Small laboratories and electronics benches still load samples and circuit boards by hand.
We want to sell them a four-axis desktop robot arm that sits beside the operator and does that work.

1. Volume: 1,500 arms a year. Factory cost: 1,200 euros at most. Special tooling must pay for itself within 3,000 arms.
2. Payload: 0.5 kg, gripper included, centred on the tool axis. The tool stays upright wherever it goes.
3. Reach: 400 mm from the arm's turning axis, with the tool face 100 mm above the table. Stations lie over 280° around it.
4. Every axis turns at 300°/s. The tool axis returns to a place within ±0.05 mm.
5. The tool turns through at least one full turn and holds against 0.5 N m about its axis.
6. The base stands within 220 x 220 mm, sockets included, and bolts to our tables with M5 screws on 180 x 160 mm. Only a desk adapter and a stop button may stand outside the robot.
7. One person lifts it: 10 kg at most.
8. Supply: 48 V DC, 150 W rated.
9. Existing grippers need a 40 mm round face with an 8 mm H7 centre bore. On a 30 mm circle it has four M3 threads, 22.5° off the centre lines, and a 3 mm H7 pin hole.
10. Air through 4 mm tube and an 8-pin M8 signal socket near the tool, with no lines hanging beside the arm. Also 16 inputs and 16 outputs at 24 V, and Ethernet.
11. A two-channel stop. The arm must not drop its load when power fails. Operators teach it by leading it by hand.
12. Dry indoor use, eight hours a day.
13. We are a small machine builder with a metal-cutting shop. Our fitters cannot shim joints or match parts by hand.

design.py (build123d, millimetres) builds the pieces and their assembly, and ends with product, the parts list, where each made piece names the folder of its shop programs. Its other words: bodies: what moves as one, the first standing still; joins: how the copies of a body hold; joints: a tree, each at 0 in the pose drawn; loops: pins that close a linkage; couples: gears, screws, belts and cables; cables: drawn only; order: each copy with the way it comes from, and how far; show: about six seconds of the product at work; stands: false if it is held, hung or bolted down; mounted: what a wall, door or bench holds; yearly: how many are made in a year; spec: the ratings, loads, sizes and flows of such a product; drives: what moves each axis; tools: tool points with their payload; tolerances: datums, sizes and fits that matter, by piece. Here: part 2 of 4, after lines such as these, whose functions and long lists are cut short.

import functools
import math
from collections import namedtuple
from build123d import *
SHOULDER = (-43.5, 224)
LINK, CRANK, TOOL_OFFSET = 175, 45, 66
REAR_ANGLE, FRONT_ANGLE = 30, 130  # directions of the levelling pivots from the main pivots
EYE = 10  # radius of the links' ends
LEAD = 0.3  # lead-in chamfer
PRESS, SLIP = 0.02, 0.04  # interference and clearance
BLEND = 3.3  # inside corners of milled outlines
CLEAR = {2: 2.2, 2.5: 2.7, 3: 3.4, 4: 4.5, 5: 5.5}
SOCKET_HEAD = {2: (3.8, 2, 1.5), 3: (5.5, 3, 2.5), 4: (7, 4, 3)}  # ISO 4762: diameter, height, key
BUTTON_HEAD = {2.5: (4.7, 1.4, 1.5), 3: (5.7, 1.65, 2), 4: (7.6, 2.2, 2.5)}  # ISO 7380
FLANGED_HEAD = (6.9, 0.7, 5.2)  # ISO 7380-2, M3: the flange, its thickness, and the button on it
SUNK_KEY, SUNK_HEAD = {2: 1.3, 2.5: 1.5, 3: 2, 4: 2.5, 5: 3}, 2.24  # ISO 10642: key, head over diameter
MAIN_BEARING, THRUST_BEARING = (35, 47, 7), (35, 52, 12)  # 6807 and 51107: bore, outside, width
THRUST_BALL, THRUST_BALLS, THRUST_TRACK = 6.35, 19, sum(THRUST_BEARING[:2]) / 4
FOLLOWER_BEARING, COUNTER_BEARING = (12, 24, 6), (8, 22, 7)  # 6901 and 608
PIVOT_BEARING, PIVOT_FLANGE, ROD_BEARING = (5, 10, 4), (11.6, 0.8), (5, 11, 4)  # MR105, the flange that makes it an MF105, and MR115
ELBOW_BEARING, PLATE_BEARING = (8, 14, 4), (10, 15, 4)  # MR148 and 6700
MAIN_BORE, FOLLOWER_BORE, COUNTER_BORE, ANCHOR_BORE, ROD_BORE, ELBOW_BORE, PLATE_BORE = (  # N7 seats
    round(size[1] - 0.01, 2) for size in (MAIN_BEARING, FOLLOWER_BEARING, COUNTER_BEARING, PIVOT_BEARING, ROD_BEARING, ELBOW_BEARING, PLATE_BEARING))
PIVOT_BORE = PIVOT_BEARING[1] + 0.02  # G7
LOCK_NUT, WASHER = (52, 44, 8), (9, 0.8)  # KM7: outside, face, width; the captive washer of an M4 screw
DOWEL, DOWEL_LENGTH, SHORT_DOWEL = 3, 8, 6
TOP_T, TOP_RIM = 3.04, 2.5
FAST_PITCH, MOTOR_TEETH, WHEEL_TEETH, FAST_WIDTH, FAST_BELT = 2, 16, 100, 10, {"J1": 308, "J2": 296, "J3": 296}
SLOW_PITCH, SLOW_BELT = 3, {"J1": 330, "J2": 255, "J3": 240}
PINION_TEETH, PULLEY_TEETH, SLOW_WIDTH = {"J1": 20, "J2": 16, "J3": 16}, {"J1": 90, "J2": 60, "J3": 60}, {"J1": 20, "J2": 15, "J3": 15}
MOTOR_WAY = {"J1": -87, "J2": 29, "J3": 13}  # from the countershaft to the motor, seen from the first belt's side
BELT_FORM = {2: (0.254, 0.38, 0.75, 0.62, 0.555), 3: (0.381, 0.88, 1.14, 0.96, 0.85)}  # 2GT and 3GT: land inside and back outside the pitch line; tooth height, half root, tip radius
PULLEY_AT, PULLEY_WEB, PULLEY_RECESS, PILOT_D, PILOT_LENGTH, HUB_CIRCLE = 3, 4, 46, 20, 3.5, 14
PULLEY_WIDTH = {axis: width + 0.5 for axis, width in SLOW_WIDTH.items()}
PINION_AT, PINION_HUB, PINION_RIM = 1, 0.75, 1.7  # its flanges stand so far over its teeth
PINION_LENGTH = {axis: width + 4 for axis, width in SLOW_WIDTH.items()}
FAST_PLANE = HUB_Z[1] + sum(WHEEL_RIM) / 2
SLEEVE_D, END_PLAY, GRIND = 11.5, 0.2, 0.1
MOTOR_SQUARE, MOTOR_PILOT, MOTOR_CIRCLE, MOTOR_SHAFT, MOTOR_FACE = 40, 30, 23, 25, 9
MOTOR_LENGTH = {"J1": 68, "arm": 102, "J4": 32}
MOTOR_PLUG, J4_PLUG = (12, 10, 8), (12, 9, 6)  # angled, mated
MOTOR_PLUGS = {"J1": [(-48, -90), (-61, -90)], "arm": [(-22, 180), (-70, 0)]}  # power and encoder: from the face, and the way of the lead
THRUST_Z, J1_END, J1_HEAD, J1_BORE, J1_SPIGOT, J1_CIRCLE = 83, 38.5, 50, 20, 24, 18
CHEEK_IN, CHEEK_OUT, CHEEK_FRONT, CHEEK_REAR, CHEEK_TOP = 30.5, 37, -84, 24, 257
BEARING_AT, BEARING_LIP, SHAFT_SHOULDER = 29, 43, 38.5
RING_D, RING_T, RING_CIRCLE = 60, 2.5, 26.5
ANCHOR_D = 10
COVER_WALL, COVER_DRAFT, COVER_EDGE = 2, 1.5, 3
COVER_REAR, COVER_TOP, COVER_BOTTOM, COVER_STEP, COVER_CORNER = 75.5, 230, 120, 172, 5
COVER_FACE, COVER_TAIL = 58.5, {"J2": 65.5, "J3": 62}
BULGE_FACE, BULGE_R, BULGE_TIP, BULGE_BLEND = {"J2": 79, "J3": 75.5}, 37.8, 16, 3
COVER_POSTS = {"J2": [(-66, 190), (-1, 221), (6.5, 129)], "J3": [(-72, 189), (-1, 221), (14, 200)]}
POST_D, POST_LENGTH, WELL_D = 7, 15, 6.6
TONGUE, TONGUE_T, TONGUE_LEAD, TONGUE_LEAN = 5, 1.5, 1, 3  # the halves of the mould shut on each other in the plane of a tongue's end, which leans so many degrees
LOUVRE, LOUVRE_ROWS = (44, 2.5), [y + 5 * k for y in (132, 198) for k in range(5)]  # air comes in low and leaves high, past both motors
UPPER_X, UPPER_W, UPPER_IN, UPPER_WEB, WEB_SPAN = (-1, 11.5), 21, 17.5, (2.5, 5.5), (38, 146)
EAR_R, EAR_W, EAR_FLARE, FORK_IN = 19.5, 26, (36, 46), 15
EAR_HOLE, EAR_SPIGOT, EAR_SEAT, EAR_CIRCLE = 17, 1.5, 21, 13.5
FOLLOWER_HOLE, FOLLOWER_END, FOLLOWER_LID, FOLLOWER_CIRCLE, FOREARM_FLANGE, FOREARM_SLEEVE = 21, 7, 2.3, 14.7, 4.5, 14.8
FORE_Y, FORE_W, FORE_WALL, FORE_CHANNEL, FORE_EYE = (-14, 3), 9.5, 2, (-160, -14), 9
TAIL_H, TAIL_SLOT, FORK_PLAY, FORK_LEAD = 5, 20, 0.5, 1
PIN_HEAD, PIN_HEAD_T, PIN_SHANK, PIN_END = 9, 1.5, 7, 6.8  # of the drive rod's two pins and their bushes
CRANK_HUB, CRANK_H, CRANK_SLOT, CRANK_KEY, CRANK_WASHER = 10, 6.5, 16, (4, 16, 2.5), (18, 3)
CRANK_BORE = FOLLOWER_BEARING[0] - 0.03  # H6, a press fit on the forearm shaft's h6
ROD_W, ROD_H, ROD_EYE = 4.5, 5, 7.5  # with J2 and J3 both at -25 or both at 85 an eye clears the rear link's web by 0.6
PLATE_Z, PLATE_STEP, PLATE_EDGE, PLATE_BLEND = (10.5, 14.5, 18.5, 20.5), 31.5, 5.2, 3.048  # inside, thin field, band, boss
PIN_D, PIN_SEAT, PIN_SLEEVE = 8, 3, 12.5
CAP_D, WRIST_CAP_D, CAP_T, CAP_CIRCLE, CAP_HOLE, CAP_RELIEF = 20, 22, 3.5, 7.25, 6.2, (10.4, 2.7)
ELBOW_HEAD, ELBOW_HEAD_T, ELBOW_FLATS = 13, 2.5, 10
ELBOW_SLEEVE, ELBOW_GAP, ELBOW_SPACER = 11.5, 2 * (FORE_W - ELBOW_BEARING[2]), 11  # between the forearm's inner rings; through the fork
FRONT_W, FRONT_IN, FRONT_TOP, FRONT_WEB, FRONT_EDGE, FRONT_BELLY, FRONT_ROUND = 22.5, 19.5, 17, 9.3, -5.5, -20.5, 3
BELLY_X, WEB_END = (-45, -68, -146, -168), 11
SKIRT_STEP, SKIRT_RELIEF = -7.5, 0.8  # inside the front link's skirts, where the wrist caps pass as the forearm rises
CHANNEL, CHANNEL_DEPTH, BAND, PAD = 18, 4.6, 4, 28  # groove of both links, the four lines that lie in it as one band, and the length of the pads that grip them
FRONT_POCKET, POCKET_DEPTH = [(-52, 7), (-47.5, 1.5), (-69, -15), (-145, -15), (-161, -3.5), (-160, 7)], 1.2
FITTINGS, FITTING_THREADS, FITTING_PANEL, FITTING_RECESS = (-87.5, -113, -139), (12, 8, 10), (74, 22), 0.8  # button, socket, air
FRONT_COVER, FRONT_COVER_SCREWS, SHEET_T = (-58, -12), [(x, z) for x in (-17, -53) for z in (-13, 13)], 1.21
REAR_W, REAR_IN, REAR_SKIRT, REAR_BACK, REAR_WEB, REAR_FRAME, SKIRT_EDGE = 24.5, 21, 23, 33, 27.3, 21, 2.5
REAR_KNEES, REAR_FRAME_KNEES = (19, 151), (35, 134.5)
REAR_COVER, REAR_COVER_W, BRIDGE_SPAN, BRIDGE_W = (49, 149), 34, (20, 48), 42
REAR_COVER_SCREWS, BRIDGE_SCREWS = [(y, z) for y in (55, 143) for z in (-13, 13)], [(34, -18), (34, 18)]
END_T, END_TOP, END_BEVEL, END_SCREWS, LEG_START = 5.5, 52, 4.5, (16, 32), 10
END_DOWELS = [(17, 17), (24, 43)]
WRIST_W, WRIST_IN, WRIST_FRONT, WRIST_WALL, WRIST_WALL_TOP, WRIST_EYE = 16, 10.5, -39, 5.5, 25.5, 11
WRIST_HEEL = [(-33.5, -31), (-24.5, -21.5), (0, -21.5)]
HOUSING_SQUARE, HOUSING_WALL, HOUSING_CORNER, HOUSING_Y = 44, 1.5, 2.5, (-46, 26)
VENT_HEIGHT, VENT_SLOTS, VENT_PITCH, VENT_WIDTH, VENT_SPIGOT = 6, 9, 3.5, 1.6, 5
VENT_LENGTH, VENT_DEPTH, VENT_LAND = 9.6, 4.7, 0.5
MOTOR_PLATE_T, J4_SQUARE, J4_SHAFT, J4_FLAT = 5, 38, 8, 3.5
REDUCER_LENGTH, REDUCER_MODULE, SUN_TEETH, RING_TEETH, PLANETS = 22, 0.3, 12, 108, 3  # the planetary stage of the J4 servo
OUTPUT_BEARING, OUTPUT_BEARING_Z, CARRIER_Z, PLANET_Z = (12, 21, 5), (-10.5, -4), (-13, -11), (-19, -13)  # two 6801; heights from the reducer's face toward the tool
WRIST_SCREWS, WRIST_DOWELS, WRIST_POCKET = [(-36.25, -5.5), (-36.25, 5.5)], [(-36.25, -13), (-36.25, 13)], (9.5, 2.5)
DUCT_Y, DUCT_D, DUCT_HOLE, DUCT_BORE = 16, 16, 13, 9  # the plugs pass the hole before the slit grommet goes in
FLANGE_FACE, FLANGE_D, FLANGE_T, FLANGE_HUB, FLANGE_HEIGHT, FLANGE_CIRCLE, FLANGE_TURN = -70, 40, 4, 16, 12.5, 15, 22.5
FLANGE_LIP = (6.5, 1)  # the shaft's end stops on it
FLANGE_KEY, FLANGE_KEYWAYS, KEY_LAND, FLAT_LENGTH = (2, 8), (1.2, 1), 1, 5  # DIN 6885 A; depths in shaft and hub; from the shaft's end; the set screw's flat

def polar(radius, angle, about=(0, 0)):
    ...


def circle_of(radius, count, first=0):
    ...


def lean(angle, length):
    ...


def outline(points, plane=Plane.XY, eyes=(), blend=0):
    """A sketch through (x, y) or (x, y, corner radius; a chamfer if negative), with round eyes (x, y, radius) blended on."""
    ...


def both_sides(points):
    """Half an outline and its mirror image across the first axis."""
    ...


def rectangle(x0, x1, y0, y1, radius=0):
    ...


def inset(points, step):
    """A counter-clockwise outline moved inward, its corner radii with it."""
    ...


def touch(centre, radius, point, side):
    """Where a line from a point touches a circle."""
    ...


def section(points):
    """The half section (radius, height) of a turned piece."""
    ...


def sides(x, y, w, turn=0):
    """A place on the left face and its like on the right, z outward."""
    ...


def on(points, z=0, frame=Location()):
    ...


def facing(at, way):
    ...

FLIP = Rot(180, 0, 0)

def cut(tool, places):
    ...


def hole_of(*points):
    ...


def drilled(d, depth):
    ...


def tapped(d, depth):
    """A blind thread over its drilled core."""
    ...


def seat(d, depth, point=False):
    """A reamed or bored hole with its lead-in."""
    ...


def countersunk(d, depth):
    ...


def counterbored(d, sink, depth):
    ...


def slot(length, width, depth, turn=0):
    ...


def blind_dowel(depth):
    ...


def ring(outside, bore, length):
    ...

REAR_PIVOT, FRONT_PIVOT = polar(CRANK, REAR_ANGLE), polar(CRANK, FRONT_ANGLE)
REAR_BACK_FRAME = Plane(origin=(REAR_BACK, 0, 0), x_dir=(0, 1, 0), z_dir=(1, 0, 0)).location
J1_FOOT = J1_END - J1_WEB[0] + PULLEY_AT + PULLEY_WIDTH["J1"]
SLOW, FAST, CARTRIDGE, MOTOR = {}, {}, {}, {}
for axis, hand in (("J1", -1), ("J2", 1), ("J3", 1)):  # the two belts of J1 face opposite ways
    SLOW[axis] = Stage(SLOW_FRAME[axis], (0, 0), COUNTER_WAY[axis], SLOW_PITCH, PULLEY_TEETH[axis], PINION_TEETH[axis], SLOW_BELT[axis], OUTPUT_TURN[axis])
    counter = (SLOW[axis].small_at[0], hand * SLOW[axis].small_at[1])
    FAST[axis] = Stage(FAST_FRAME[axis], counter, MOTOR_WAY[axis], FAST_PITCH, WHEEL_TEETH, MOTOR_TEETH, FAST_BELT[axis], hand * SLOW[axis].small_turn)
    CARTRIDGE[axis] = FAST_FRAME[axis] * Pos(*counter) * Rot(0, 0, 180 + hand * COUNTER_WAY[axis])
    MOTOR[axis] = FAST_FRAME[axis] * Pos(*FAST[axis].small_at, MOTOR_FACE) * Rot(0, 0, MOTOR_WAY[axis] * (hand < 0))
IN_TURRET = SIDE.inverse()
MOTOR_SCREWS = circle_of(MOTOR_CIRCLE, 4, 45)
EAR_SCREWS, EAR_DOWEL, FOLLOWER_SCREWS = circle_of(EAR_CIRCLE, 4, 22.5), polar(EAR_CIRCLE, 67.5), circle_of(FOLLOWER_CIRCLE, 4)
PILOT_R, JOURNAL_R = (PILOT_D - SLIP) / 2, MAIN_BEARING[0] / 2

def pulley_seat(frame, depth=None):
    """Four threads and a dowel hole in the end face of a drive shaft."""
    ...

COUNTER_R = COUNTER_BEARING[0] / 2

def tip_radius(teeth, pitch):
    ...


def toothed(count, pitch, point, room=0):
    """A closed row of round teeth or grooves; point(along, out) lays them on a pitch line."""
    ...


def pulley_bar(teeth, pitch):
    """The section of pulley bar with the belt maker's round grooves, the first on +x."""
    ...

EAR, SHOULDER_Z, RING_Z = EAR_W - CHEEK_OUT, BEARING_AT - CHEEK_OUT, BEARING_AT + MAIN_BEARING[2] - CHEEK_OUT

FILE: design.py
SHAFT_END = {"J1": J1_FOOT - J1_END, "J2": PULLEY_AT, "J3": PULLEY_AT + PULLEY_WIDTH["J3"] - PULLEY_WEB}  # the left pulley's web lies inward, the others' outward
# The forearm shaft's outer bearing lies in the follower's end, inside the pulley, and locates it; at the peak of J3 each bearing takes 700 N of the 1460 that it bears.
INNER_BEARING_Z, OUTER_BEARING_Z = UPPER_IN - CHEEK_OUT, FOLLOWER_END - FOLLOWER_BEARING[2]
CRANK_FACE = -FORE_W - CHEEK_OUT
CRANK_KEY_AT = Plane(origin=(FOLLOWER_BEARING[0] / 2 - CRANK_KEY[2], 0, CRANK_FACE + END_PLAY + CRANK_KEY[1] / 2), x_dir=(0, 0, 1), z_dir=(1, 0, 0)).location  # the keyway's floor


def ear_end(seat_d, bore):
    spigot = (seat_d - SLIP) / 2
    return [(bore / 2, EAR - EAR_SPIGOT), (spigot, EAR - EAR_SPIGOT, -LEAD), (spigot, EAR), (SHAFT_SHOULDER / 2, EAR, -LEAD), (SHAFT_SHOULDER / 2, SHOULDER_Z), (JOURNAL_R, SHOULDER_Z)]


def make_shoulder_shaft():
    end = SHAFT_END["J2"]
    with BuildPart() as shaft:
        revolve(section([*ear_end(EAR_SEAT, EAR_HOLE), (JOURNAL_R, end, -0.5), (PILOT_R, end), (PILOT_R, end + PILOT_LENGTH, -LEAD), (EAR_HOLE / 2, end + PILOT_LENGTH)]), Axis.Z)
        cut(counterbored(3, end - EAR - 9, end - EAR), on(EAR_SCREWS, end))
        pulley_seat(Pos(0, 0, end))
        cut(blind_dowel(6), [Pos(*EAR_DOWEL, EAR) * FLIP])
    return shaft.part


def make_follower():
    seat_r = FOLLOWER_BEARING[1] / 2
    with BuildPart() as follower:
        revolve(section([*ear_end(FOLLOWER_BORE, FOLLOWER_HOLE), (JOURNAL_R, FOLLOWER_END, -LEAD), (seat_r, FOLLOWER_END, -LEAD), (seat_r, OUTER_BEARING_Z), (FOLLOWER_HOLE / 2, OUTER_BEARING_Z)]), Axis.Z)
        cut(drilled(3.2, FOLLOWER_END - EAR), on(FOLLOWER_SCREWS, FOLLOWER_END))
    return follower.part


def make_follower_ring():
    """Its skirt holds the cheek's bearing on the follower, and its lid the forearm shaft's bearing in it."""
    skirt, top = JOURNAL_R + 0.05, FOLLOWER_END + FOLLOWER_LID
    with BuildPart() as cover:
        revolve(section([(skirt, RING_Z, -LEAD), (SHAFT_SHOULDER / 2, RING_Z, -0.2), (SHAFT_SHOULDER / 2, top, -0.2), (FOLLOWER_HOLE / 2, top, -0.2), (FOLLOWER_HOLE / 2, FOLLOWER_END), (skirt, FOLLOWER_END)]), Axis.Z)
        cut(countersunk(3, FOLLOWER_LID), on(FOLLOWER_SCREWS, top))
    return cover.part


def make_ring_cover():
    spigot = (MAIN_BEARING[1] - 0.1) / 2
    with BuildPart() as cover:
        revolve(section([(BEARING_LIP / 2, RING_Z), (spigot, RING_Z, -0.2), (spigot, 0), (RING_D / 2, 0), (RING_D / 2, RING_T, -0.2), (BEARING_LIP / 2, RING_T, -0.2)]), Axis.Z)
        cut(countersunk(2.5, RING_T), on(circle_of(RING_CIRCLE, 4, 45), RING_T))
    return cover.part


def make_forearm_shaft():
    r, end, collar, face = FOLLOWER_BEARING[0] / 2, CRANK_FACE + END_PLAY, FOREARM_SLEEVE / 2, SHAFT_END["J3"]
    with BuildPart() as shaft:
        revolve(section([(0, end), (r, end, -LEAD), (r, FOLLOWER_END), (collar, FOLLOWER_END), (collar, face - FOREARM_FLANGE), (JOURNAL_R, face - FOREARM_FLANGE, -LEAD), (JOURNAL_R, face, -LEAD),
                         (PILOT_R, face), (PILOT_R, face + PILOT_LENGTH, -LEAD), (0, face + PILOT_LENGTH)]), Axis.Z)
        pulley_seat(Pos(0, 0, face), FOREARM_FLANGE)
        cut(slot(CRANK_KEY[1] + CRANK_KEY[0], CRANK_KEY[0], CRANK_KEY[0]), [CRANK_KEY_AT * Pos(-CRANK_KEY[0] / 2, 0) * FLIP])
        cut(tapped(4, 10), [Pos(0, 0, end) * FLIP])
    return shaft.part


def make_follower_sleeve():
    return ring(FOREARM_SLEEVE, FOLLOWER_BEARING[0] + 0.1, OUTER_BEARING_Z - INNER_BEARING_Z - FOLLOWER_BEARING[2])


def make_crank_sleeve():
    return ring(FOREARM_SLEEVE, FOLLOWER_BEARING[0] + 0.1, UPPER_IN - FORE_W)


def make_crank_washer():
    d, t = CRANK_WASHER
    with BuildPart() as washer:
        revolve(section([(0, 0), (d / 2, 0), (d / 2, t, -LEAD), (0, t)]), Axis.Z)
        cut(countersunk(4, t), on([(0, 0)], t))
    return washer.part


# ---- Covers
def tub(rim, face, low, high, wall=0):
    """A drafted body from a rim to a face with a round edge; with a wall, the room inside it."""
    top = high - wall
    with BuildPart() as body:
        loft([outline(inset(rim, wall + lean(COVER_DRAFT, low - CHEEK_OUT)), Plane.XY.offset(low)), outline(inset(face, wall + lean(COVER_DRAFT, top - CHEEK_OUT)), Plane.XY.offset(top))], ruled=True)
        fillet(body.edges().group_by(Axis.Z)[-1], COVER_EDGE - wall)
    return body.part


def bulge(axis, wall):
    """The housing of the first belt, from the wheel to the motor."""
    stage, low, top = FAST[axis], COVER_FACE - 5, BULGE_FACE[axis] - wall
    slant = math.degrees(math.asin((BULGE_R - BULGE_TIP) / stage.centres))
    with BuildPart() as body:
        for z in (low, top):
            step = wall + lean(2 * COVER_DRAFT, z - low)
            with BuildSketch(Plane.XY.offset(z)):
                with BuildLine():
                    large = CenterArc((0, 0), BULGE_R - step, 90 - slant, 180 + 2 * slant)
                    small = CenterArc((stage.centres, 0), BULGE_TIP - step, slant - 90, 180 - 2 * slant)
                    Line(large @ 1, small @ 0)
                    Line(small @ 1, large @ 0)
                make_face()
        loft(ruled=True)
        fillet(body.edges().group_by(Axis.Z)[-1], COVER_EDGE - wall)
    at = (IN_TURRET * stage.belt).position
    return Pos(at.X, at.Y) * Rot(0, 0, MOTOR_WAY[axis] * (1 if axis == "J2" else -1)) * body.part


def bulge_foot(wall):
    """The blend of the right belt housing into the lower face behind the step."""
    floor, margin = COVER_FACE - wall, COVER_EDGE + 1
    with BuildPart() as foot:
        extrude(outline(rectangle(2 * CHEEK_FRONT, 2 * COVER_REAR, 0, CHEEK_TOP), Plane.XY.offset(floor)), -1)
        add(bulge("J3", wall))
        fillet(foot.faces().filter_by(Plane.XY).filter_by_position(Axis.Z, floor - 0.1, floor + 0.1)[0].inner_wires().edges(), BULGE_BLEND + wall)
        extrude(outline(rectangle(0, COVER_REAR - margin, COVER_BOTTOM + margin, COVER_STEP + 20)), BULGE_FACE["J3"], mode=Mode.INTERSECT)
    return foot.part


def cover_body(axis, wall=0):
    """The outside of a side cover, or the room in it, as if it stood on the left."""
    corner_r, x = COVER_CORNER, SHOULDER[0]
    hump = [(COVER_REAR, COVER_TOP, corner_r), (-3, COVER_TOP, 12), (x + 15, CHEEK_TOP, 30)]
    rim = [(CHEEK_FRONT + 0.3, CHEEK_TOP, 34), (CHEEK_FRONT + 0.3, COVER_BOTTOM, 44)]
    with BuildPart() as body:
        if axis == "J2":  # the lower motor's tail stands out on the left
            rear = [(COVER_REAR, COVER_BOTTOM, corner_r), *hump]
            add(tub(rear + rim, rear + [(-82.5, CHEEK_TOP, 33), (-59.5, COVER_BOTTOM, 38.5)], CHEEK_OUT, COVER_FACE, wall))
            tail = rectangle(-20, COVER_REAR, COVER_BOTTOM, COVER_STEP, corner_r)
            add(tub(tail, tail, CHEEK_OUT, COVER_TAIL[axis], wall))
        else:  # the upper motor's on the right
            rear = [(5, COVER_BOTTOM, corner_r), (5, COVER_STEP, corner_r), (COVER_REAR, COVER_STEP, corner_r), *hump]
            add(tub(rear + rim, rear + [(-77.5, CHEEK_TOP, 33), (-77.5, COVER_BOTTOM, 43)], CHEEK_OUT, COVER_TAIL[axis], wall))
            tail = rectangle(-20, COVER_REAR, COVER_BOTTOM, COVER_STEP + 20, corner_r)
            add(tub(tail, tail, CHEEK_OUT, COVER_FACE, wall))
        belt_housing, side = bulge(axis, wall), (COVER_FACE if axis == "J2" else COVER_TAIL[axis]) - wall
        add(belt_housing)
        fillet([e for e in body.edges() if side - 1 < e.bounding_box().max.Z < COVER_TAIL[axis] + 0.01 and belt_housing.shell().distance_to(e @ 0.5) < 0.01], BULGE_BLEND + wall)
        if axis == "J3":
            add(bulge_foot(wall))
    return body.part


def cover_posts(axis):
    """Each screw post, and the well and hole that the cavity forms in it."""
    posts, wells, floor = [], [], CHEEK_OUT + POST_LENGTH
    for x, y in COVER_POSTS[axis]:
        top = (COVER_FACE if axis == "J2" and y > COVER_STEP else COVER_TAIL[axis]) - floor
        r, cup = POST_D / 2, WELL_D / 2 + 1.5
        posts.append(Pos(x, y, floor) * hole_of((0, top + 1), (cup + 0.2, top + 1), (cup, -1), (r + 0.2, -3), (r, -POST_LENGTH), (0, -POST_LENGTH)))
        wells.append(Pos(x, y, floor) * hole_of((0, top + BULGE_BLEND + 1), (WELL_D / 2 + 0.2, top + BULGE_BLEND + 1), (WELL_D / 2, 0), (CLEAR[3] / 2 + 0.2, 0), (CLEAR[3] / 2, -POST_LENGTH), (0, -POST_LENGTH)))
    return posts, wells


def side_cover(axis):
    posts, wells = cover_posts(axis)
    with BuildPart() as cover:
        add(cover_body(axis))
        add(cover_body(axis, COVER_WALL).cut(*posts), mode=Mode.SUBTRACT)
        add(wells, mode=Mode.SUBTRACT)
    return cover.part


def make_left_cover():
    return side_cover("J2")


def make_right_cover():
    with BuildPart() as cover:
        add(mirror(side_cover("J3"), Plane.XY, mode=Mode.PRIVATE))
    return cover.part


def motor_cover_body(step, w, draft=0.6):
    """The motor cover's shape so far inside its outer face, and w to each side; it is drawn off rearward."""
    low, high, rear = COVER_BOTTOM + step, COVER_TOP - step, COVER_REAR - step
    fall, radius = lean(1, rear - CHEEK_REAR), max(COVER_CORNER - step, 1)
    with BuildPart() as body:
        extrude(outline([(CHEEK_REAR, low), (rear, low + fall, radius), (rear, high - fall, radius), (CHEEK_REAR, high)]), w, both=True)
        extrude(outline(both_sides([(CHEEK_REAR, w), (COVER_REAR, w - lean(draft, COVER_REAR - CHEEK_REAR))]), Plane.XZ), -COVER_TOP, mode=Mode.INTERSECT)
    return body.part


def motor_cover_room():
    return motor_cover_body(COVER_WALL, CHEEK_OUT - 2).fuse(motor_cover_body(COVER_WALL + 0.2 + TONGUE_T, CHEEK_OUT + TONGUE, TONGUE_LEAN))


def make_motor_cover():
    with BuildPart() as cover:
        add(motor_cover_body(0, CHEEK_OUT - 0.1))
        add(motor_cover_body(COVER_WALL + 0.2, CHEEK_OUT + TONGUE, TONGUE_LEAN))  # tongues, caught under the side covers
        ends = cover.faces().sort_by(Axis.Z)
        chamfer([e for face in (ends[0], ends[-1]) for e in face.edges() if e.center().X > CHEEK_REAR + 1], TONGUE_LEAD)
        add(motor_cover_room(), mode=Mode.SUBTRACT)
        cut(slot(*LOUVRE, 2 * COVER_WALL), [Plane(origin=(COVER_REAR, y, 0), x_dir=(0, 0, 1), z_dir=(1, 0, 0)).location for y in LOUVRE_ROWS])
    return cover.part


# ==== Arm
def fork_mouth(tip, half):
    return [(tip - 2 * FORK_LEAD, half), (tip + 2 * FORK_LEAD, half + 2 * FORK_LEAD)]


def make_upper_arm():
    (front, rear), (flare0, flare1), end = UPPER_X, EAR_FLARE, LINK + EYE + 1
    neck = (rear, LINK - 12)
    with BuildPart() as arm:
        extrude(outline([(front, 0), (rear, 0), (*neck, 20), touch((0, LINK), EYE, neck, 1), (front, LINK)], eyes=[(0, 0, EAR_R), (0, LINK, EYE)], blend=5), EAR_W, both=True)
        extrude(outline(both_sides([(-EAR_R - 1, EAR_W), (flare0, EAR_W, 5), (flare1, UPPER_W, 5), (end, UPPER_W)]), Plane.YZ), EAR_R + 1, both=True, mode=Mode.INTERSECT)
        between = outline(both_sides([(-EAR_R - 1, UPPER_IN), (LINK - 16, UPPER_IN, 5), (LINK - 11, FORK_IN, 5), *fork_mouth(LINK + EYE, FORK_IN)]), Plane.YZ)
        extrude(between, EAR_R + 1, both=True, mode=Mode.SUBTRACT)
        low, high = WEB_SPAN  # the web's ends are blended into the flanges
        web = [(low, UPPER_IN, BLEND), (low - 4, UPPER_IN), (low - 4, UPPER_IN + 1), (high + 4, UPPER_IN + 1), (high + 4, UPPER_IN), (high, UPPER_IN, BLEND)]
        extrude(outline(both_sides(web), Plane.YZ.offset(UPPER_WEB[0])), UPPER_WEB[1] - UPPER_WEB[0], dir=(1, 0, 0))
        left, right = sides(0, 0, EAR_W)
        for ear, bore, screws in ((left, EAR_SEAT, EAR_SCREWS), (right, FOLLOWER_BORE, FOLLOWER_SCREWS)):
            cut(seat(bore, EAR_W), [ear])
            cut(drilled(3, EAR_W - UPPER_IN), on(screws, 0, ear))
        cut(drilled(DOWEL + 0.03, EAR_W - UPPER_IN), on([EAR_DOWEL], EAR_W))
        cut(seat(ELBOW_SPACER, UPPER_W), sides(0, LINK, UPPER_W))
    return arm.part


def rod_fork(start):
    """What the end of a lever lacks: a slot for the rod's eye, and the seats of its pin and bush, whose heads lie flush."""
    with BuildPart() as room:
        extrude(outline(both_sides([(start, ROD_W + FORK_PLAY, BLEND), *fork_mouth(CRANK + ROD_EYE, ROD_W + FORK_PLAY)]), Plane.XZ), EYE + 1, both=True)
        with Locations(*sides(CRANK, 0, FORE_W)):
            add([drilled(PIN_HEAD + 0.2, PIN_HEAD_T), drilled(PIN_SHANK, FORE_W)])
    return room.part


def make_forearm():
    low, high = FORE_Y
    heel = (-LINK + 2, low)
    with BuildPart() as arm:
        extrude(outline([(*heel, 3), (-2, low, 5), (14, -TAIL_H), (CRANK, -TAIL_H), (CRANK, TAIL_H), (0, TAIL_H), (0, high), (-LINK, high), touch((-LINK, 0), FORE_EYE, heel, -1)],
                        eyes=[(0, 0, EYE), (-LINK, 0, FORE_EYE), (CRANK, 0, ROD_EYE)], blend=BLEND), FORE_W, both=True)
        inner = FORE_W - FORE_WALL
        extrude(outline(rectangle(*FORE_CHANNEL, -inner, inner, 5), Plane.XZ.offset(-low - FORE_WALL - 1)), -2 * EYE - high, mode=Mode.SUBTRACT)
        cut(seat(ELBOW_BORE, ELBOW_BEARING[2]), sides(0, 0, FORE_W))
        cut(drilled(ELBOW_BEARING[1] - 2, 2 * FORE_W), on([(0, 0)], FORE_W))
        cut(seat(PIN_D, PIN_SEAT), sides(-LINK, 0, FORE_W))
        cut(drilled(3, 2 * FORE_W), on([(-LINK, 0)], FORE_W))
        add(rod_fork(TAIL_SLOT), mode=Mode.SUBTRACT)
    return arm.part

def make_crank():
    """Its shaft is pressed in against a drift through the shoulder shaft, so that it can't rock on the key."""
    bore, (key, _, key_depth) = FOLLOWER_BEARING[0], CRANK_KEY
    with BuildPart() as crank:
        extrude(outline(rectangle(0, CRANK, -CRANK_H, CRANK_H), eyes=[(0, 0, CRANK_HUB), (CRANK, 0, ROD_EYE)], blend=5), FORE_W, both=True)
        cut(seat(CRANK_BORE, FORE_W), sides(0, 0, FORE_W))
        extrude(outline(rectangle(0, bore / 2 + key - key_depth + 0.1, -key / 2, key / 2)), FORE_W, both=True, mode=Mode.SUBTRACT)
        add(rod_fork(CRANK_SLOT), mode=Mode.SUBTRACT)
    return crank.part


def make_drive_rod():
    eyes = on([(0, 0), (0, LINK)], ROD_W)
    with BuildPart() as rod:
        extrude(outline(rectangle(-ROD_H, ROD_H, 0, LINK), eyes=[(0, 0, ROD_EYE), (0, LINK, ROD_EYE)], blend=5), ROD_W, both=True)
        cut(seat(ROD_BORE, 2 * ROD_BEARING[2]), eyes)  # two bearings side by side: 560 N, for 310 at the peak of J3
        cut(drilled(ROD_BEARING[1] - 1.5, 2 * ROD_W), eyes)
    return rod.part


def make_left_elbow_plate():
    inside, field, band, boss = PLATE_Z
    rim = CRANK + EYE
    with BuildPart() as plate:
        with BuildSketch(Plane.XY.offset(inside)) as fan:
            with BuildLine():
                arc = CenterArc((0, 0), rim, REAR_ANGLE, FRONT_ANGLE - REAR_ANGLE)
                front, rear = polar(PLATE_EDGE, FRONT_ANGLE + 90), polar(PLATE_EDGE, REAR_ANGLE - 90)
                Polyline(arc @ 1, polar(CRANK, FRONT_ANGLE, front), front, rear, polar(CRANK, REAR_ANGLE, rear), arc @ 0)
            make_face()
            with Locations((0, 0), FRONT_PIVOT, REAR_PIVOT):
                Circle(EYE)
            fillet([v for v in fan.vertices() if math.hypot(v.X, v.Y) < CRANK], BLEND)
        extrude(amount=band - inside)
        cut(hole_of((PLATE_STEP, 0), (PLATE_STEP, field - band, PLATE_BLEND), (0, field - band)), on([(0, 0)], band))
        with Locations(*on([REAR_PIVOT], boss)):
            add(drilled(2 * EYE - 2, boss - band))
        cut(seat(PLATE_BORE, field - inside), on([(0, 0)], field))
        cut(seat(PIN_D, PIN_SEAT), on([FRONT_PIVOT], band) + on([REAR_PIVOT], boss))
        cut(drilled(CLEAR[3], band - inside), on([FRONT_PIVOT], band))
        cut(drilled(3, boss - inside), on([REAR_PIVOT], boss))
    return plate.part


def make_right_elbow_plate():
    with BuildPart() as plate:
        add(mirror(make_left_elbow_plate(), Plane.XY, mode=Mode.PRIVATE))
    return plate.part


def cap_threads(x, y, w, turn):
    return [place for face in sides(x, y, w, turn) for place in on(circle_of(CAP_CIRCLE, 3), 0, face)]


def front_section():
    """The front link's extrusion, as (height, width): a channel with relieved skirts and a cable groove under its web."""
    groove, skirt, ease = CHANNEL / 2, FRONT_IN + SKIRT_RELIEF, SKIRT_RELIEF / 2
    return both_sides([(FRONT_TOP, FRONT_W, FRONT_ROUND), (FRONT_BELLY, FRONT_W), (FRONT_BELLY, skirt), (SKIRT_STEP, skirt, ease), (SKIRT_STEP, FRONT_IN, ease),
                       (FRONT_WEB, FRONT_IN, 1), (FRONT_WEB, groove, 0.5), (FRONT_WEB + CHANNEL_DEPTH, groove, 1)])


def front_pocket(step=0):
    return inset([(x, y, 2.2) for x, y in reversed(FRONT_POCKET)], -step)


def make_front_link():
    a, b, c, d = BELLY_X
    nose, neck = (WEB_END - LINK, FRONT_TOP), (-WEB_END, FRONT_TOP)
    with BuildPart() as link:
        extrude(outline(front_section(), Plane.YZ.offset(EYE)), -LINK - 2 * EYE)
        extrude(outline([(0, FRONT_EDGE), touch((0, 0), EYE, neck, -1), neck, nose, touch((-LINK, 0), EYE, nose, 1), (-LINK, FRONT_EDGE), (d, FRONT_EDGE), (c, FRONT_BELLY, 5), (b, FRONT_BELLY, 5), (a, FRONT_EDGE, 5)],
                        eyes=[(0, 0, EYE), (-LINK, 0, EYE)], blend=BLEND), FRONT_W, both=True, mode=Mode.INTERSECT)
        for x in (0, -LINK):  # the web stops short of the pivots
            extrude(outline(rectangle(x - WEB_END, x + WEB_END, -FRONT_IN, FRONT_IN, BLEND), Plane.XZ), -FRONT_TOP, mode=Mode.SUBTRACT)
        for sign in (1, -1):
            extrude(outline(front_pocket(POCKET_DEPTH), Plane.XY.offset(sign * FRONT_W)), -sign * POCKET_DEPTH, taper=45, mode=Mode.SUBTRACT)
        top = Pos(0, FRONT_TOP) * Rot(-90, 0, 0)
        cut(slot(*FITTING_PANEL, FITTING_RECESS), on([(FITTINGS[1], 0)], 0, top))
        for x, thread in zip(FITTINGS, FITTING_THREADS):
            cut(drilled(thread, FRONT_TOP - FRONT_WEB), on([(x, 0)], 0, top))
        cut(drilled(2.5, FRONT_TOP - FRONT_WEB), on(FRONT_COVER_SCREWS[:2], 0, top))
        cut(tapped(2.5, 4.8), [place * FLIP for place in on(FRONT_COVER_SCREWS[2:], FRONT_WEB - FRONT_TOP, top)])
        cut(seat(PIVOT_BORE, FRONT_W - FRONT_IN), sides(0, 0, FRONT_W) + sides(-LINK, 0, FRONT_W))
        cut(drilled(2, FRONT_W - FRONT_IN), cap_threads(0, 0, FRONT_W, 0) + cap_threads(-LINK, 0, FRONT_W, 180))
    return link.part


def make_fitting_plate():
    with BuildPart() as plate:
        add(slot(FITTING_PANEL[0] - 0.4, FITTING_PANEL[1] - 0.4, TOP_T))
        for x, thread in zip(FITTINGS, FITTING_THREADS):
            cut(drilled(thread + 0.2, TOP_T), on([(x - FITTINGS[1], 0)]))
    return plate.part


def sheet_cover(span, half, thickness, holes, hole):
    with BuildPart() as cover:
        extrude(outline(rectangle(*span, -half, half, 3)), -thickness)
        cut(hole, on(holes))
    return cover.part


def make_front_channel_cover():
    return sheet_cover(FRONT_COVER, FRONT_IN - 2, SHEET_T, FRONT_COVER_SCREWS, drilled(CLEAR[2.5], SHEET_T))


def make_rear_channel_cover():
    return sheet_cover(REAR_COVER, REAR_COVER_W / 2, SHEET_T, REAR_COVER_SCREWS, drilled(CLEAR[2.5], SHEET_T))


def make_cable_bridge():
    """It clamps the band at the foot of the link, as the two covers do at the elbow: nothing slides in the grooves."""
    return sheet_cover(BRIDGE_SPAN, BRIDGE_W / 2, TOP_T, BRIDGE_SCREWS, countersunk(2.5, TOP_T))


def rear_section():
    """The rear link's extrusion, as (depth, width): a channel with a cable groove in its back."""
    return both_sides([(REAR_WEB, REAR_IN, 1), (-EYE, REAR_IN), (-EYE, REAR_W), (REAR_BACK, REAR_W, 1.5), (REAR_BACK, CHANNEL / 2), (REAR_BACK - CHANNEL_DEPTH, CHANNEL / 2, 1)])


LEG_WAY = 45
LEG_SCREWS = [polar(along, LEG_WAY) for along in END_SCREWS]
LEG_FRONT, LEG_REAR = touch((0, 0), EYE, (REAR_FRAME, REAR_FRAME_KNEES[0]), 1), touch((0, 0), EYE, (REAR_BACK, REAR_KNEES[0]), -1)


def make_rear_link():
    knee, inner = (REAR_BACK, REAR_KNEES[1]), (REAR_FRAME, REAR_FRAME_KNEES[1])
    heel, lower = (REAR_BACK, REAR_KNEES[0]), (REAR_FRAME, REAR_FRAME_KNEES[0])
    neck = touch((0, LINK), EYE, inner, -1)
    along = lambda a, b, x: (x, a[1] + (b[1] - a[1]) * (x - a[0]) / (b[0] - a[0]))
    with BuildPart() as link:
        extrude(outline(rear_section(), Plane.XZ), -LINK - EYE)
        extrude(outline([along(lower, LEG_FRONT, SKIRT_EDGE), polar(LEG_START, LEG_WAY, LEG_REAR), heel, knee, touch((0, LINK), EYE, knee, 1), neck, along(inner, neck, SKIRT_EDGE)],
                        eyes=[(0, LINK, EYE)], blend=BLEND), REAR_W, both=True, mode=Mode.INTERSECT)
        skirt = [along(lower, LEG_FRONT, -EYE), (*lower, 5), (*inner, 5), along(inner, neck, -EYE)]
        for z in (REAR_SKIRT, -REAR_W):
            extrude(outline(skirt, Plane.XY.offset(z)), REAR_W - REAR_SKIRT, mode=Mode.SUBTRACT)
        cut(seat(PIVOT_BORE, REAR_W - REAR_IN), sides(0, LINK, REAR_W))
        cut(drilled(2, REAR_W - REAR_IN), cap_threads(0, LINK, REAR_W, 0))
        cut(drilled(3, REAR_W - REAR_IN), [place for x, y in LEG_SCREWS for place in sides(x, y, REAR_W)])
        cut(seat(DOWEL + 0.02, REAR_W - REAR_IN), [place for x, y in END_DOWELS for place in sides(x, y, REAR_W)])
        cut(drilled(2.5, REAR_BACK - REAR_WEB), on(REAR_COVER_SCREWS + BRIDGE_SCREWS, 0, REAR_BACK_FRAME))
    return link.part


def make_left_link_end():
    face = REAR_W + END_T
    with BuildPart() as end:
        extrude(outline([LEG_REAR, (REAR_BACK, REAR_KNEES[0]), (REAR_BACK, END_TOP), (REAR_FRAME, END_TOP), (REAR_FRAME, REAR_FRAME_KNEES[0], 5), LEG_FRONT], Plane.XY.offset(REAR_W), eyes=[(0, 0, EYE)]), END_T)
        chamfer(end.faces().sort_by(Axis.Y)[-1].edges().sort_by(Axis.Z)[-1], END_BEVEL)
        cut(seat(ANCHOR_BORE, PIVOT_BEARING[2]), on([(0, 0)], face))
        cut(drilled(PIVOT_BEARING[1] - 1.5, END_T), on([(0, 0)], face))
        cut(counterbored(3, 3, END_T), on(LEG_SCREWS, face))
        cut(blind_dowel(SHORT_DOWEL / 2 + 0.7), [place * FLIP for place in on(END_DOWELS, REAR_W)])  # they fix the link's length
    return end.part


def make_right_link_end():
    with BuildPart() as end:
        add(mirror(make_left_link_end(), Plane.XY, mode=Mode.PRIVATE))
    return end.part


# ---- Pins and caps
# On each capped pivot of the levelling links the left bearing has a flange, which its cap clamps; the right one is plain, and finds its own place in its bore.
SEAT_R, RING_R = PIVOT_BEARING[0] / 2, PIVOT_BEARING[0] / 2 + 0.6  # a journal, and a shoulder that touches only the inner ring
FRONT_SEAT, REAR_SEAT, WRIST_SEAT = [w + PIVOT_FLANGE[1] - PIVOT_BEARING[2] for w in (FRONT_W, REAR_W, WRIST_W)]  # inner faces of the bearings
ANCHOR_SEAT = REAR_W + END_T - PIVOT_BEARING[2]


def trunnion(gap):
    """From its bearing's inner face: it slips into its seat, and a screw through it clamps it there with the inner ring."""
    body, foot, end = (PIN_D - SLIP / 2) / 2, -gap - PIN_SEAT, PIVOT_BEARING[2] - END_PLAY
    with BuildPart() as pin:
        revolve(section([(1.6, foot), (body, foot, -LEAD), (body, -LEAD), (RING_R, -LEAD), (RING_R, 0), (SEAT_R, 0), (SEAT_R, end, -LEAD), (1.6, end)]), Axis.Z)
    return pin.part


def make_elbow_trunnion():
    return trunnion(FRONT_SEAT - PLATE_Z[2])


def make_wrist_trunnion():
    return trunnion(FRONT_SEAT - WRIST_W)


def make_pin_sleeve():
    end = WRIST_IN - SLIP / 2
    with BuildPart() as sleeve:
        revolve(section(both_sides([(PIN_SLEEVE / 2, end, -0.5), (0, end)])), Axis.Z)
        cut(tapped(3, 8), sides(0, 0, end))
    return sleeve.part


def make_anchor_pin():
    shoulder, r = ANCHOR_SEAT + PIVOT_BEARING[2], (ANCHOR_D - 0.02) / 2
    with BuildPart() as pin:
        revolve(section([(0, ANCHOR_SEAT), (SEAT_R, ANCHOR_SEAT, -LEAD), (SEAT_R, shoulder), (RING_R, shoulder), (RING_R, shoulder + 0.5), (r, shoulder + 0.5, -LEAD), (r, CHEEK_OUT, -LEAD), (0, CHEEK_OUT)]), Axis.Z)
    return pin.part


def flush_head(shoulder):
    """A head in the fork's cheek, and a shank that passes the cheek and bears on an inner ring."""
    shank, under = (PIN_SHANK - SLIP / 2) / 2, FORE_W - PIN_HEAD_T
    return [(shank, shoulder, -LEAD), (shank, under), (PIN_HEAD / 2, under), (PIN_HEAD / 2, FORE_W, -0.2)]


def make_rod_pin():
    shoulder = 2 * ROD_BEARING[2] - ROD_W
    with BuildPart() as pin:
        revolve(section([(0, -PIN_END), (SEAT_R, -PIN_END, -LEAD), (SEAT_R, shoulder), *flush_head(shoulder), (0, FORE_W)]), Axis.Z)
        cut(tapped(3, 7), [Pos(0, 0, -PIN_END) * FLIP])
    return pin.part


def make_rod_bush():
    bore, floor = SEAT_R + 0.01, PIN_END + END_PLAY
    with BuildPart() as bush:
        revolve(section([(bore, ROD_W), *flush_head(ROD_W), (0, FORE_W), (0, floor), (bore, floor)]), Axis.Z)
        cut(countersunk(3, FORE_W - floor), on([(0, 0)], FORE_W))
    return bush.part


def make_elbow_sleeve():
    """It carries the elbow screws' squeeze from ring to ring, past the balls, and lies shut in the forearm's hub."""
    bore, r = ELBOW_BEARING[0] / 2 + 0.05, ELBOW_SLEEVE / 2
    with BuildPart() as sleeve:
        revolve(section([(bore, 0, -LEAD), (r, 0, -0.9), (r, ELBOW_GAP, -0.9), (bore, ELBOW_GAP, -LEAD)]), Axis.Z)
    return sleeve.part


def make_elbow_bush():
    """It is pushed into a plate's bearing beforehand; its collar keeps the plate off the forearm."""
    (inside, field, *_), bore, r = PLATE_Z, ELBOW_BEARING[0] / 2 + 0.01, PLATE_BEARING[0] / 2
    with BuildPart() as bush:
        revolve(section([(bore, FORE_W, -0.2), (r - 0.2, FORE_W), (r - 0.2, FORE_W + 0.4), (r + 0.6, FORE_W + 0.4), (r + 0.6, inside), (r, inside), (r, field, -0.2), (bore, field, -0.2)]), Axis.Z)
    return bush.part


def make_elbow_spacer():
    """It comes in through the fork's cheek last, so that plates and forearm go into the fork with room to spare."""
    return ring(ELBOW_SPACER - SLIP / 2, ELBOW_BEARING[0] + 0.02, UPPER_W - PLATE_Z[1])


def make_elbow_shaft():
    end = UPPER_W - END_PLAY
    with BuildPart() as shaft:
        revolve(section(both_sides([(ELBOW_BEARING[0] / 2 - 0.005, end, -0.5), (0, end)])), Axis.Z)
        cut(tapped(4, 10), sides(0, 0, end))
    return shaft.part


def make_elbow_screw():
    with BuildPart() as screw:
        revolve(section([(0, -8), (2, -8, -0.5), (2, -1.5), (1.5, -1.5), (1.5, 0), (ELBOW_HEAD / 2, 0), (ELBOW_HEAD / 2, ELBOW_HEAD_T, -LEAD), (0, ELBOW_HEAD_T)]), Axis.Z)
        with Locations((ELBOW_FLATS / 2 + 2, 0, ELBOW_HEAD_T), (-ELBOW_FLATS / 2 - 2, 0, ELBOW_HEAD_T)):
            Box(4, ELBOW_HEAD, 2 * (ELBOW_HEAD_T - 0.8), mode=Mode.SUBTRACT)
    return screw.part


def cap(d, hole):
    """A cap centres on its bearing's flange and clamps it; a plain ring and the screw's head stand free in it."""
    (relief, depth), flange, step = CAP_RELIEF, PIVOT_FLANGE[0] / 2 + 0.05, PIVOT_FLANGE[1]
    with BuildPart() as part:
        revolve(section([(0, depth), (relief / 2, depth), (relief / 2, step), (flange, step), (flange, 0), (d / 2, 0), (d / 2, CAP_T, -0.2), (0, CAP_T)]), Axis.Z)
        if hole:
            cut(drilled(hole, CAP_T), on([(0, 0)], CAP_T))
        cut(countersunk(2, CAP_T), on(circle_of(CAP_CIRCLE, 3), CAP_T))
    return part.part


def make_elbow_cap():
    return cap(CAP_D, CAP_HOLE)


def make_link_cap():
    return cap(CAP_D, 0)


def make_wrist_cap():
    return cap(WRIST_CAP_D, 0)


# ==== Wrist
PLATE_TOP = HOUSING_Y[0] + MOTOR_PLATE_T
WRIST_CAP_TURN = 30
HALF_IN = HOUSING_SQUARE / 2 - HOUSING_WALL
HOUSING_SCREWS = [facing((0, y * HOUSING_SQUARE / 2, HOUSING_Y[0] + 3), (0, y, 0)) for y in (-1, 1)]
VENT_SCREWS = [facing((HOUSING_SQUARE / 2, y, HOUSING_Y[1] - VENT_SPIGOT / 2), (1, 0, 0)) for y in (-12, 12)]


def make_wrist_bracket():
    x, y = FRONT_PIVOT
    with BuildPart() as bracket:
        extrude(outline([(WRIST_FRONT, PLATE_TOP), (WRIST_HEEL[0][0], PLATE_TOP), *WRIST_HEEL, (0, 0), (0, 8), (x + EYE - 1, y - 3), (x, y), (x - EYE, y)],
                        eyes=[(0, 0, WRIST_EYE), (x, y, EYE)], blend=BLEND), WRIST_W, both=True)
        extrude(outline(rectangle(WRIST_FRONT + WRIST_WALL, 2 * WRIST_EYE, PLATE_TOP, 2 * CRANK)), WRIST_IN, both=True, mode=Mode.SUBTRACT)
        extrude(outline(both_sides([(WRIST_WALL_TOP, WRIST_IN, BLEND), (2 * CRANK, WRIST_IN)]), Plane.YZ), 2 * WRIST_FRONT, mode=Mode.SUBTRACT)
        cut(seat(PIN_D, PIN_SEAT), sides(x, y, WRIST_W))
        cut(drilled(CLEAR[3], WRIST_W), sides(x, y, WRIST_W))
        cut(seat(PIVOT_BORE, WRIST_W), sides(0, 0, WRIST_W))
        cut(drilled(2, WRIST_W - WRIST_IN), cap_threads(0, 0, WRIST_W, WRIST_CAP_TURN))
        cut(drilled(DUCT_HOLE, WRIST_WALL + 1), [facing((WRIST_FRONT - 1, DUCT_Y, 0), (-1, 0, 0))])
        cut(tapped(3, 7), [facing((x, PLATE_TOP, z), (0, -1, 0)) for x, z in WRIST_SCREWS])
        cut(blind_dowel(SHORT_DOWEL / 2 + 1), [facing((x, PLATE_TOP, z), (0, -1, 0)) for x, z in WRIST_DOWELS])
    return bracket.part


def make_motor_plate():
    half, end = HALF_IN - 0.1, WRIST_HEEL[0][0] + TOOL_OFFSET
    with BuildPart() as plate:
        extrude(outline(both_sides([(-half, half, 1.5), (half, half, 1), (half, WRIST_W, 1.6), (end, WRIST_W)]), Plane.XY.offset(HOUSING_Y[0])), MOTOR_PLATE_T)
        cut(seat(MOTOR_PILOT + 0.02, 2.7), on([(0, 0)], PLATE_TOP))
        cut(drilled(J4_SHAFT + 4, MOTOR_PLATE_T), on([(0, 0)], PLATE_TOP))
        cut(countersunk(3, MOTOR_PLATE_T), [place * FLIP for place in on(MOTOR_SCREWS, HOUSING_Y[0])])
        width, depth = WRIST_POCKET  # for the heads of the two screws
        extrude(outline(rectangle(WRIST_FRONT + TOOL_OFFSET - 1.5, end + 5, -width, width, 1.7), Plane.XY.offset(HOUSING_Y[0])), depth, mode=Mode.SUBTRACT)
        cut(drilled(CLEAR[3], MOTOR_PLATE_T), on(WRIST_SCREWS, PLATE_TOP, Pos(TOOL_OFFSET, 0)))
        cut(seat(DOWEL + 0.02, MOTOR_PLATE_T), on(WRIST_DOWELS, PLATE_TOP, Pos(TOOL_OFFSET, 0)))
        cut(tapped(2, 3.5), [place * Pos(0, 0, half - HOUSING_SQUARE / 2) for place in HOUSING_SCREWS])
    return plate.part


def housing_outline(step=0):
    half = HOUSING_SQUARE / 2
    return inset(rectangle(-half, half, -half, half, HOUSING_CORNER), step)


def make_wrist_housing():
    low, high = HOUSING_Y
    with BuildPart() as housing:
        extrude(outline(housing_outline(), Plane.XY.offset(low)), high - low)
        extrude(outline(housing_outline(HOUSING_WALL), Plane.XY.offset(low)), high - low, mode=Mode.SUBTRACT)
        extrude(outline(rectangle(-WRIST_W - 2, WRIST_W + 2, low - 5, PLATE_TOP + 0.3, 1.7), Plane.YZ.offset(HALF_IN - 1)), 3, mode=Mode.SUBTRACT)
        cut(countersunk(2, HOUSING_WALL), HOUSING_SCREWS)
        cut(drilled(CLEAR[2], HOUSING_WALL), VENT_SCREWS)
        half = DUCT_BORE / 2 + 0.5  # a slot behind the bracket lets the housing down over the plugged leads
        extrude(outline(rectangle(-half, half, low - half, DUCT_Y + half, half), Plane.YZ.offset(HALF_IN - 1)), 3, mode=Mode.SUBTRACT)
    return housing.part


def make_vent_cap():
    half, z = HOUSING_SQUARE / 2, HOUSING_Y[1]
    with BuildPart() as top:
        extrude(outline(rectangle(-half, half, -half, half), Plane.XY.offset(z)), VENT_HEIGHT)
        chamfer(top.edges().group_by(Axis.Z)[-1], VENT_HEIGHT - VENT_LAND)
        extrude(outline(housing_outline(), Plane.XY.offset(z)), VENT_HEIGHT, mode=Mode.INTERSECT)
        extrude(outline(housing_outline(HOUSING_WALL + 0.1), Plane.XY.offset(z)), -VENT_SPIGOT)
        for inner, roof in ((18.4, 2.6), (15.5, VENT_HEIGHT - 1.5)):
            extrude(outline(rectangle(-inner, inner, -inner, inner, BLEND), Plane.XY.offset(z + roof)), -VENT_SPIGOT - roof, mode=Mode.SUBTRACT)
        slots = [(half - VENT_LAND, (k - (VENT_SLOTS - 1) / 2) * VENT_PITCH) for k in range(VENT_SLOTS)]
        cut(slot(VENT_LENGTH, VENT_WIDTH, VENT_DEPTH), [place for turn in range(0, 360, 90) for place in on(slots, z + VENT_HEIGHT, Rot(0, 0, turn))])
        cut(drilled(2, 4), VENT_SCREWS)
    return top.part


FLANGE_SCREW = facing((FLANGE_HUB / 2, 0, FLANGE_HEIGHT - 4), (1, 0, 0))


def make_tool_flange():
    """The key drives it. The set screw, square to the key, takes up the play, and stands in a closed flat so that the flange can't slide off."""
    bore, lip, stop, key = J4_SHAFT / 2, FLANGE_LIP[0] / 2, PLATE_TOP - MOTOR_SHAFT - FLANGE_FACE, FLANGE_KEY[0]
    with BuildPart() as flange:
        revolve(section([(bore, 0, -LEAD), (FLANGE_D / 2, 0, -LEAD), (FLANGE_D / 2, FLANGE_T, -LEAD), (FLANGE_HUB / 2, FLANGE_T), (FLANGE_HUB / 2, FLANGE_HEIGHT, -LEAD), (bore, FLANGE_HEIGHT, -LEAD),
                         (bore, stop), (lip, stop), (lip, stop - FLANGE_LIP[1]), (bore, stop - FLANGE_LIP[1])]), Axis.Z)
        cut(drilled(3, FLANGE_T), on(circle_of(FLANGE_CIRCLE, 4, -FLANGE_TURN), FLANGE_T))
        cut(drilled(3.2, FLANGE_T), on(circle_of(FLANGE_CIRCLE, 4, FLANGE_TURN), FLANGE_T))
        cut(drilled(DOWEL + 0.01, FLANGE_T), on([(-FLANGE_CIRCLE, 0)], FLANGE_T))
        cut(drilled(4, FLANGE_HUB / 2), [FLANGE_SCREW])
        extrude(outline(rectangle(-key / 2, key / 2, 0, bore + FLANGE_KEYWAYS[1])), FLANGE_HEIGHT, mode=Mode.SUBTRACT)  # DIN 6885 keyway
    return flange.part


# ==== Bought parts
def threaded_rod(d, length):
    return [(0, -length), (d / 2, -length, -0.1 * d)]


def screw(profile, key, top, depth):
    with BuildPart() as part:
        revolve(section(profile), Axis.Z)
        with BuildSketch(Plane.XY.offset(top)):
            RegularPolygon(key / 2, 6, major_radius=False)
        extrude(amount=-depth, mode=Mode.SUBTRACT)
    return part.part


@functools.cache
def socket_screw(d, length):
    head, height, key = SOCKET_HEAD[d]
    return screw([*threaded_rod(d, length), (d / 2, 0), (head / 2, 0), (head / 2, height, -0.1 * d), (0, height)], key, height, 0.55 * d)


@functools.cache
def washer_screw(length):
    """M4 with a captive washer, whose underside is on z = 0."""
    (head, height, key), (washer, t) = SOCKET_HEAD[4], WASHER
    return screw([*threaded_rod(4, length - t), (2, 0), (washer / 2, 0), (washer / 2, t), (head / 2, t), (head / 2, t + height, -0.4), (0, t + height)], key, t + height, 2.2)


@functools.cache
def button_screw(d, length):
    head, height, key = BUTTON_HEAD[d]
    return screw([*threaded_rod(d, length), (d / 2, 0), (head / 2, 0), (head / 2, 0.45 * height, 0.5 * height), (0.7 * key, height), (0, height)], key, height, 0.35 * d)


@functools.cache
def flanged_screw(length):
    """M3, with a flange that reaches over the chamfer of an inner ring and bears on its face."""
    (flange, t, head), (_, height, key) = FLANGED_HEAD, BUTTON_HEAD[3]
    return screw([*threaded_rod(3, length), (1.5, 0), (flange / 2, 0, -0.2), (flange / 2, t, LEAD), (head / 2, t), (0.7 * key, height), (0, height)], key, height, 1.05)


@functools.cache
def sunk_screw(d, length):
    head = SUNK_HEAD * d / 2
    return screw([*threaded_rod(d, length), (d / 2, d / 2 - head), (head, 0), (0, 0)], SUNK_KEY[d], 0, 0.4 * d)


@functools.cache
def set_screw(d, length):
    return screw([*threaded_rod(d, length), (d / 2, 0), (0, 0)], d / 2, 0, 0.5 * d)


@functools.cache
def tube(outside, bore, length, start=0):
    with BuildPart() as part:
        revolve(section(rectangle(bore / 2, outside / 2, start, start + length)), Axis.Z)
    return part.part


@functools.cache
def dowel(d, length):
    with BuildPart() as part:
        revolve(section([(0, 0), (d / 2, 0, -LEAD), (d / 2, length, -LEAD), (0, length)]), Axis.Z)
    return part.part


def race(size):
    return size[0] + (size[1] - size[0]) * 0.325


def inner_ring(size):
    return tube(race(size), size[0], size[2])


def outer_ring(size):
    return tube(size[1], race(size) + 0.4, size[2])


def make_flanged_ring():
    outside, t = PIVOT_FLANGE
    with BuildPart() as part:
        add([outer_ring(PIVOT_BEARING), tube(outside, PIVOT_BEARING[1] - 1, t, PIVOT_BEARING[2] - t)])
    return part.part


def make_lock_nut():
    """Its face is on z = 0."""
    outside, face, width = LOCK_NUT
    with BuildPart() as nut:
        revolve(section([(JOURNAL_R, 0), (face / 2, 0), (outside / 2, -2.3), (outside / 2, -width), (JOURNAL_R, -width)]), Axis.Z)
        with PolarLocations(outside / 2, 4):
            Box(4, 5, 2 * width, mode=Mode.SUBTRACT)
    return nut.part


def thrust_washer(bore, outside):
    height = THRUST_BEARING[2]
    with BuildPart() as washer:
        add(tube(outside, bore, (height - 0.55 * THRUST_BALL) / 2))
        fillet(washer.edges().group_by(Axis.Z)[0], 0.6)
        with Locations((0, 0, height / 2 + 0.02 * THRUST_BALL - 0.02)):
            Torus(THRUST_TRACK, 0.52 * THRUST_BALL, mode=Mode.SUBTRACT)
    return washer.part


def make_thrust_balls():
    with BuildPart() as balls:
        Cylinder(THRUST_TRACK + 0.58 * THRUST_BALL, 0.35 * THRUST_BALL)
        Cylinder(THRUST_TRACK - 0.58 * THRUST_BALL, THRUST_BALL, mode=Mode.SUBTRACT)
        with PolarLocations(THRUST_TRACK, THRUST_BALLS):
            Sphere(THRUST_BALL / 2)
    return balls.part


def parallel_key(width, length):
    with BuildPart() as key:
        with BuildSketch():
            SlotOverall(length, width)
        extrude(amount=width)
        chamfer(key.edges().filter_by(Plane.XY), 0.2)
    return key.part


def make_standoff(length):
    with BuildPart() as post:
        with BuildSketch():
            RegularPolygon(2.75, 6, major_radius=False)
        extrude(amount=length)
        add(drilled(3, 6))
        cut(drilled(3, 6), on([(0, 0)], length))
    return post.part


def make_belt(stage, width):
    back = BELT_FORM[stage.pitch][1]
    inside = toothed(stage.teeth, stage.pitch, lambda along, out: stage.point(stage.first + along, out))
    top1, top2 = stage.point(0, back), stage.point(stage.run, back)
    with BuildPart() as belt:
        with BuildLine() as loop:
            Line(top1, top2)
            ThreePointArc(top2, (stage.centres + stage.r2 + back, 0), (top2[0], -top2[1]))
            Line((top2[0], -top2[1]), (top1[0], -top1[1]))
            ThreePointArc((top1[0], -top1[1]), (-stage.r1 - back, 0), top1)
        extrude(Face(loop.wire(), [inside]), width, dir=(0, 0, 1))
    return belt.part


def make_pinion(axis):
    teeth, face, length = PINION_TEETH[axis], SLOW_WIDTH[axis] + 1, PINION_LENGTH[axis]
    flange, bore = 2 * (tip_radius(teeth, SLOW_PITCH) + PINION_RIM), 2 * COUNTER_R - PRESS
    with BuildPart() as pinion:
        extrude(Pos(0, 0, PINION_HUB + 1) * pulley_bar(teeth, SLOW_PITCH), face, dir=(0, 0, 1))
        add([tube(SLEEVE_D, bore, length), tube(flange, bore, 1, PINION_HUB), tube(flange, bore, 1, PINION_HUB + 1 + face)])
        cut(drilled(bore, length), on([(0, 0)], length))
    return pinion.part


ARM_SHAFT, MOTOR_FLAT, MOTOR_HUB = 6, 2.5, 13
MOTOR_PULLEY_AT = FAST_PLANE - MOTOR_FACE - FAST_WIDTH / 2 - 8.5
MOTOR_SET_SCREW = facing((MOTOR_FLAT + 4, 0, MOTOR_PULLEY_AT + 3.5), (1, 0, 0))


def make_motor_pulley():
    z = MOTOR_PULLEY_AT + 8
    with BuildPart() as pulley:
        extrude(Pos(0, 0, z) * pulley_bar(MOTOR_TEETH, FAST_PITCH), FAST_WIDTH + 1, dir=(0, 0, 1))
        add([tube(MOTOR_HUB, ARM_SHAFT, 8, MOTOR_PULLEY_AT), tube(MOTOR_HUB, ARM_SHAFT, 1, z + FAST_WIDTH + 1)])
        cut(drilled(ARM_SHAFT, 2 * MOTOR_SHAFT), on([(0, 0)], 2 * MOTOR_SHAFT))
        cut(drilled(3, MOTOR_HUB / 2), [MOTOR_SET_SCREW])
    return pulley.part


MOTOR_PLUG_PLACES = {kind: [Plane(origin=(-MOTOR_SQUARE / 2, 0, z), x_dir=(0, 0, 1), z_dir=(-1, 0, 0)).location * Rot(0, 0, turn) for z, turn in plugs] for kind, plugs in MOTOR_PLUGS.items()}
MOTOR_PLUG_PLACES["J4"] = [Pos(-4, y, -MOTOR_LENGTH["J4"]) * FLIP for y in (-5.5, 5.5)]

def make_stator(kind):
    """A servo's case with its encoder (and brake) cap, and its two sockets with their plugs in them; the face is on z = 0."""
    square, plug = (J4_SQUARE, J4_PLUG) if kind == "J4" else (MOTOR_SQUARE, MOTOR_PLUG)
    half = square / 2
    with BuildPart() as case:
        extrude(outline(rectangle(-half, half, -half, half, 2)), -8)
        extrude(outline(rectangle(-half, half, -half, half, -5)), -MOTOR_LENGTH[kind])
        with Locations((0, 0, 2.5)):
            add(drilled(MOTOR_PILOT, 2.5))
        cut(drilled(ARM_SHAFT + 0.1, 12.6), on([(0, 0)], 2.5))
        if kind != "J4":  # J4's comes joined to its reducer
            cut(drilled(4, 8), on(MOTOR_SCREWS))
        mated = make_angled_plug(plug)
        with Locations(*MOTOR_PLUG_PLACES[kind]):
            add(mated)
    return case.part


def make_rotor(shaft, flat):
    with BuildPart() as rotor:
        revolve(section([(0, -10), (shaft / 2, -10), (shaft / 2, MOTOR_SHAFT, -0.4), (0, MOTOR_SHAFT)]), Axis.Z)
        extrude(outline(rectangle(flat, shaft, -shaft, shaft), Plane.XY.offset(6)), MOTOR_SHAFT, mode=Mode.SUBTRACT)
    return rotor.part


# The gears of the J4 servo are drawn at their pitch circles, and its planets in one with their carrier
SUN_R, RING_GEAR_R = REDUCER_MODULE * SUN_TEETH / 2, REDUCER_MODULE * RING_TEETH / 2
FLANGE_KEY_AT = Plane(origin=(0, FLANGE_KEYWAYS[0] - J4_SHAFT / 2, MOTOR_SHAFT - KEY_LAND - FLANGE_KEY[1] / 2), x_dir=(0, 0, 1), z_dir=(0, -1, 0)).location  # the keyway's floor


def make_sun_shaft():
    """The J4 motor's shaft, with the sun gear cut on its end."""
    end = REDUCER_LENGTH + PLANET_Z[1] - 0.5
    with BuildPart() as shaft:
        revolve(section([(0, -10), (ARM_SHAFT / 2, -10), (ARM_SHAFT / 2, 2.5), (SUN_R, 2.5), (SUN_R, end), (0, end)]), Axis.Z)
    return shaft.part
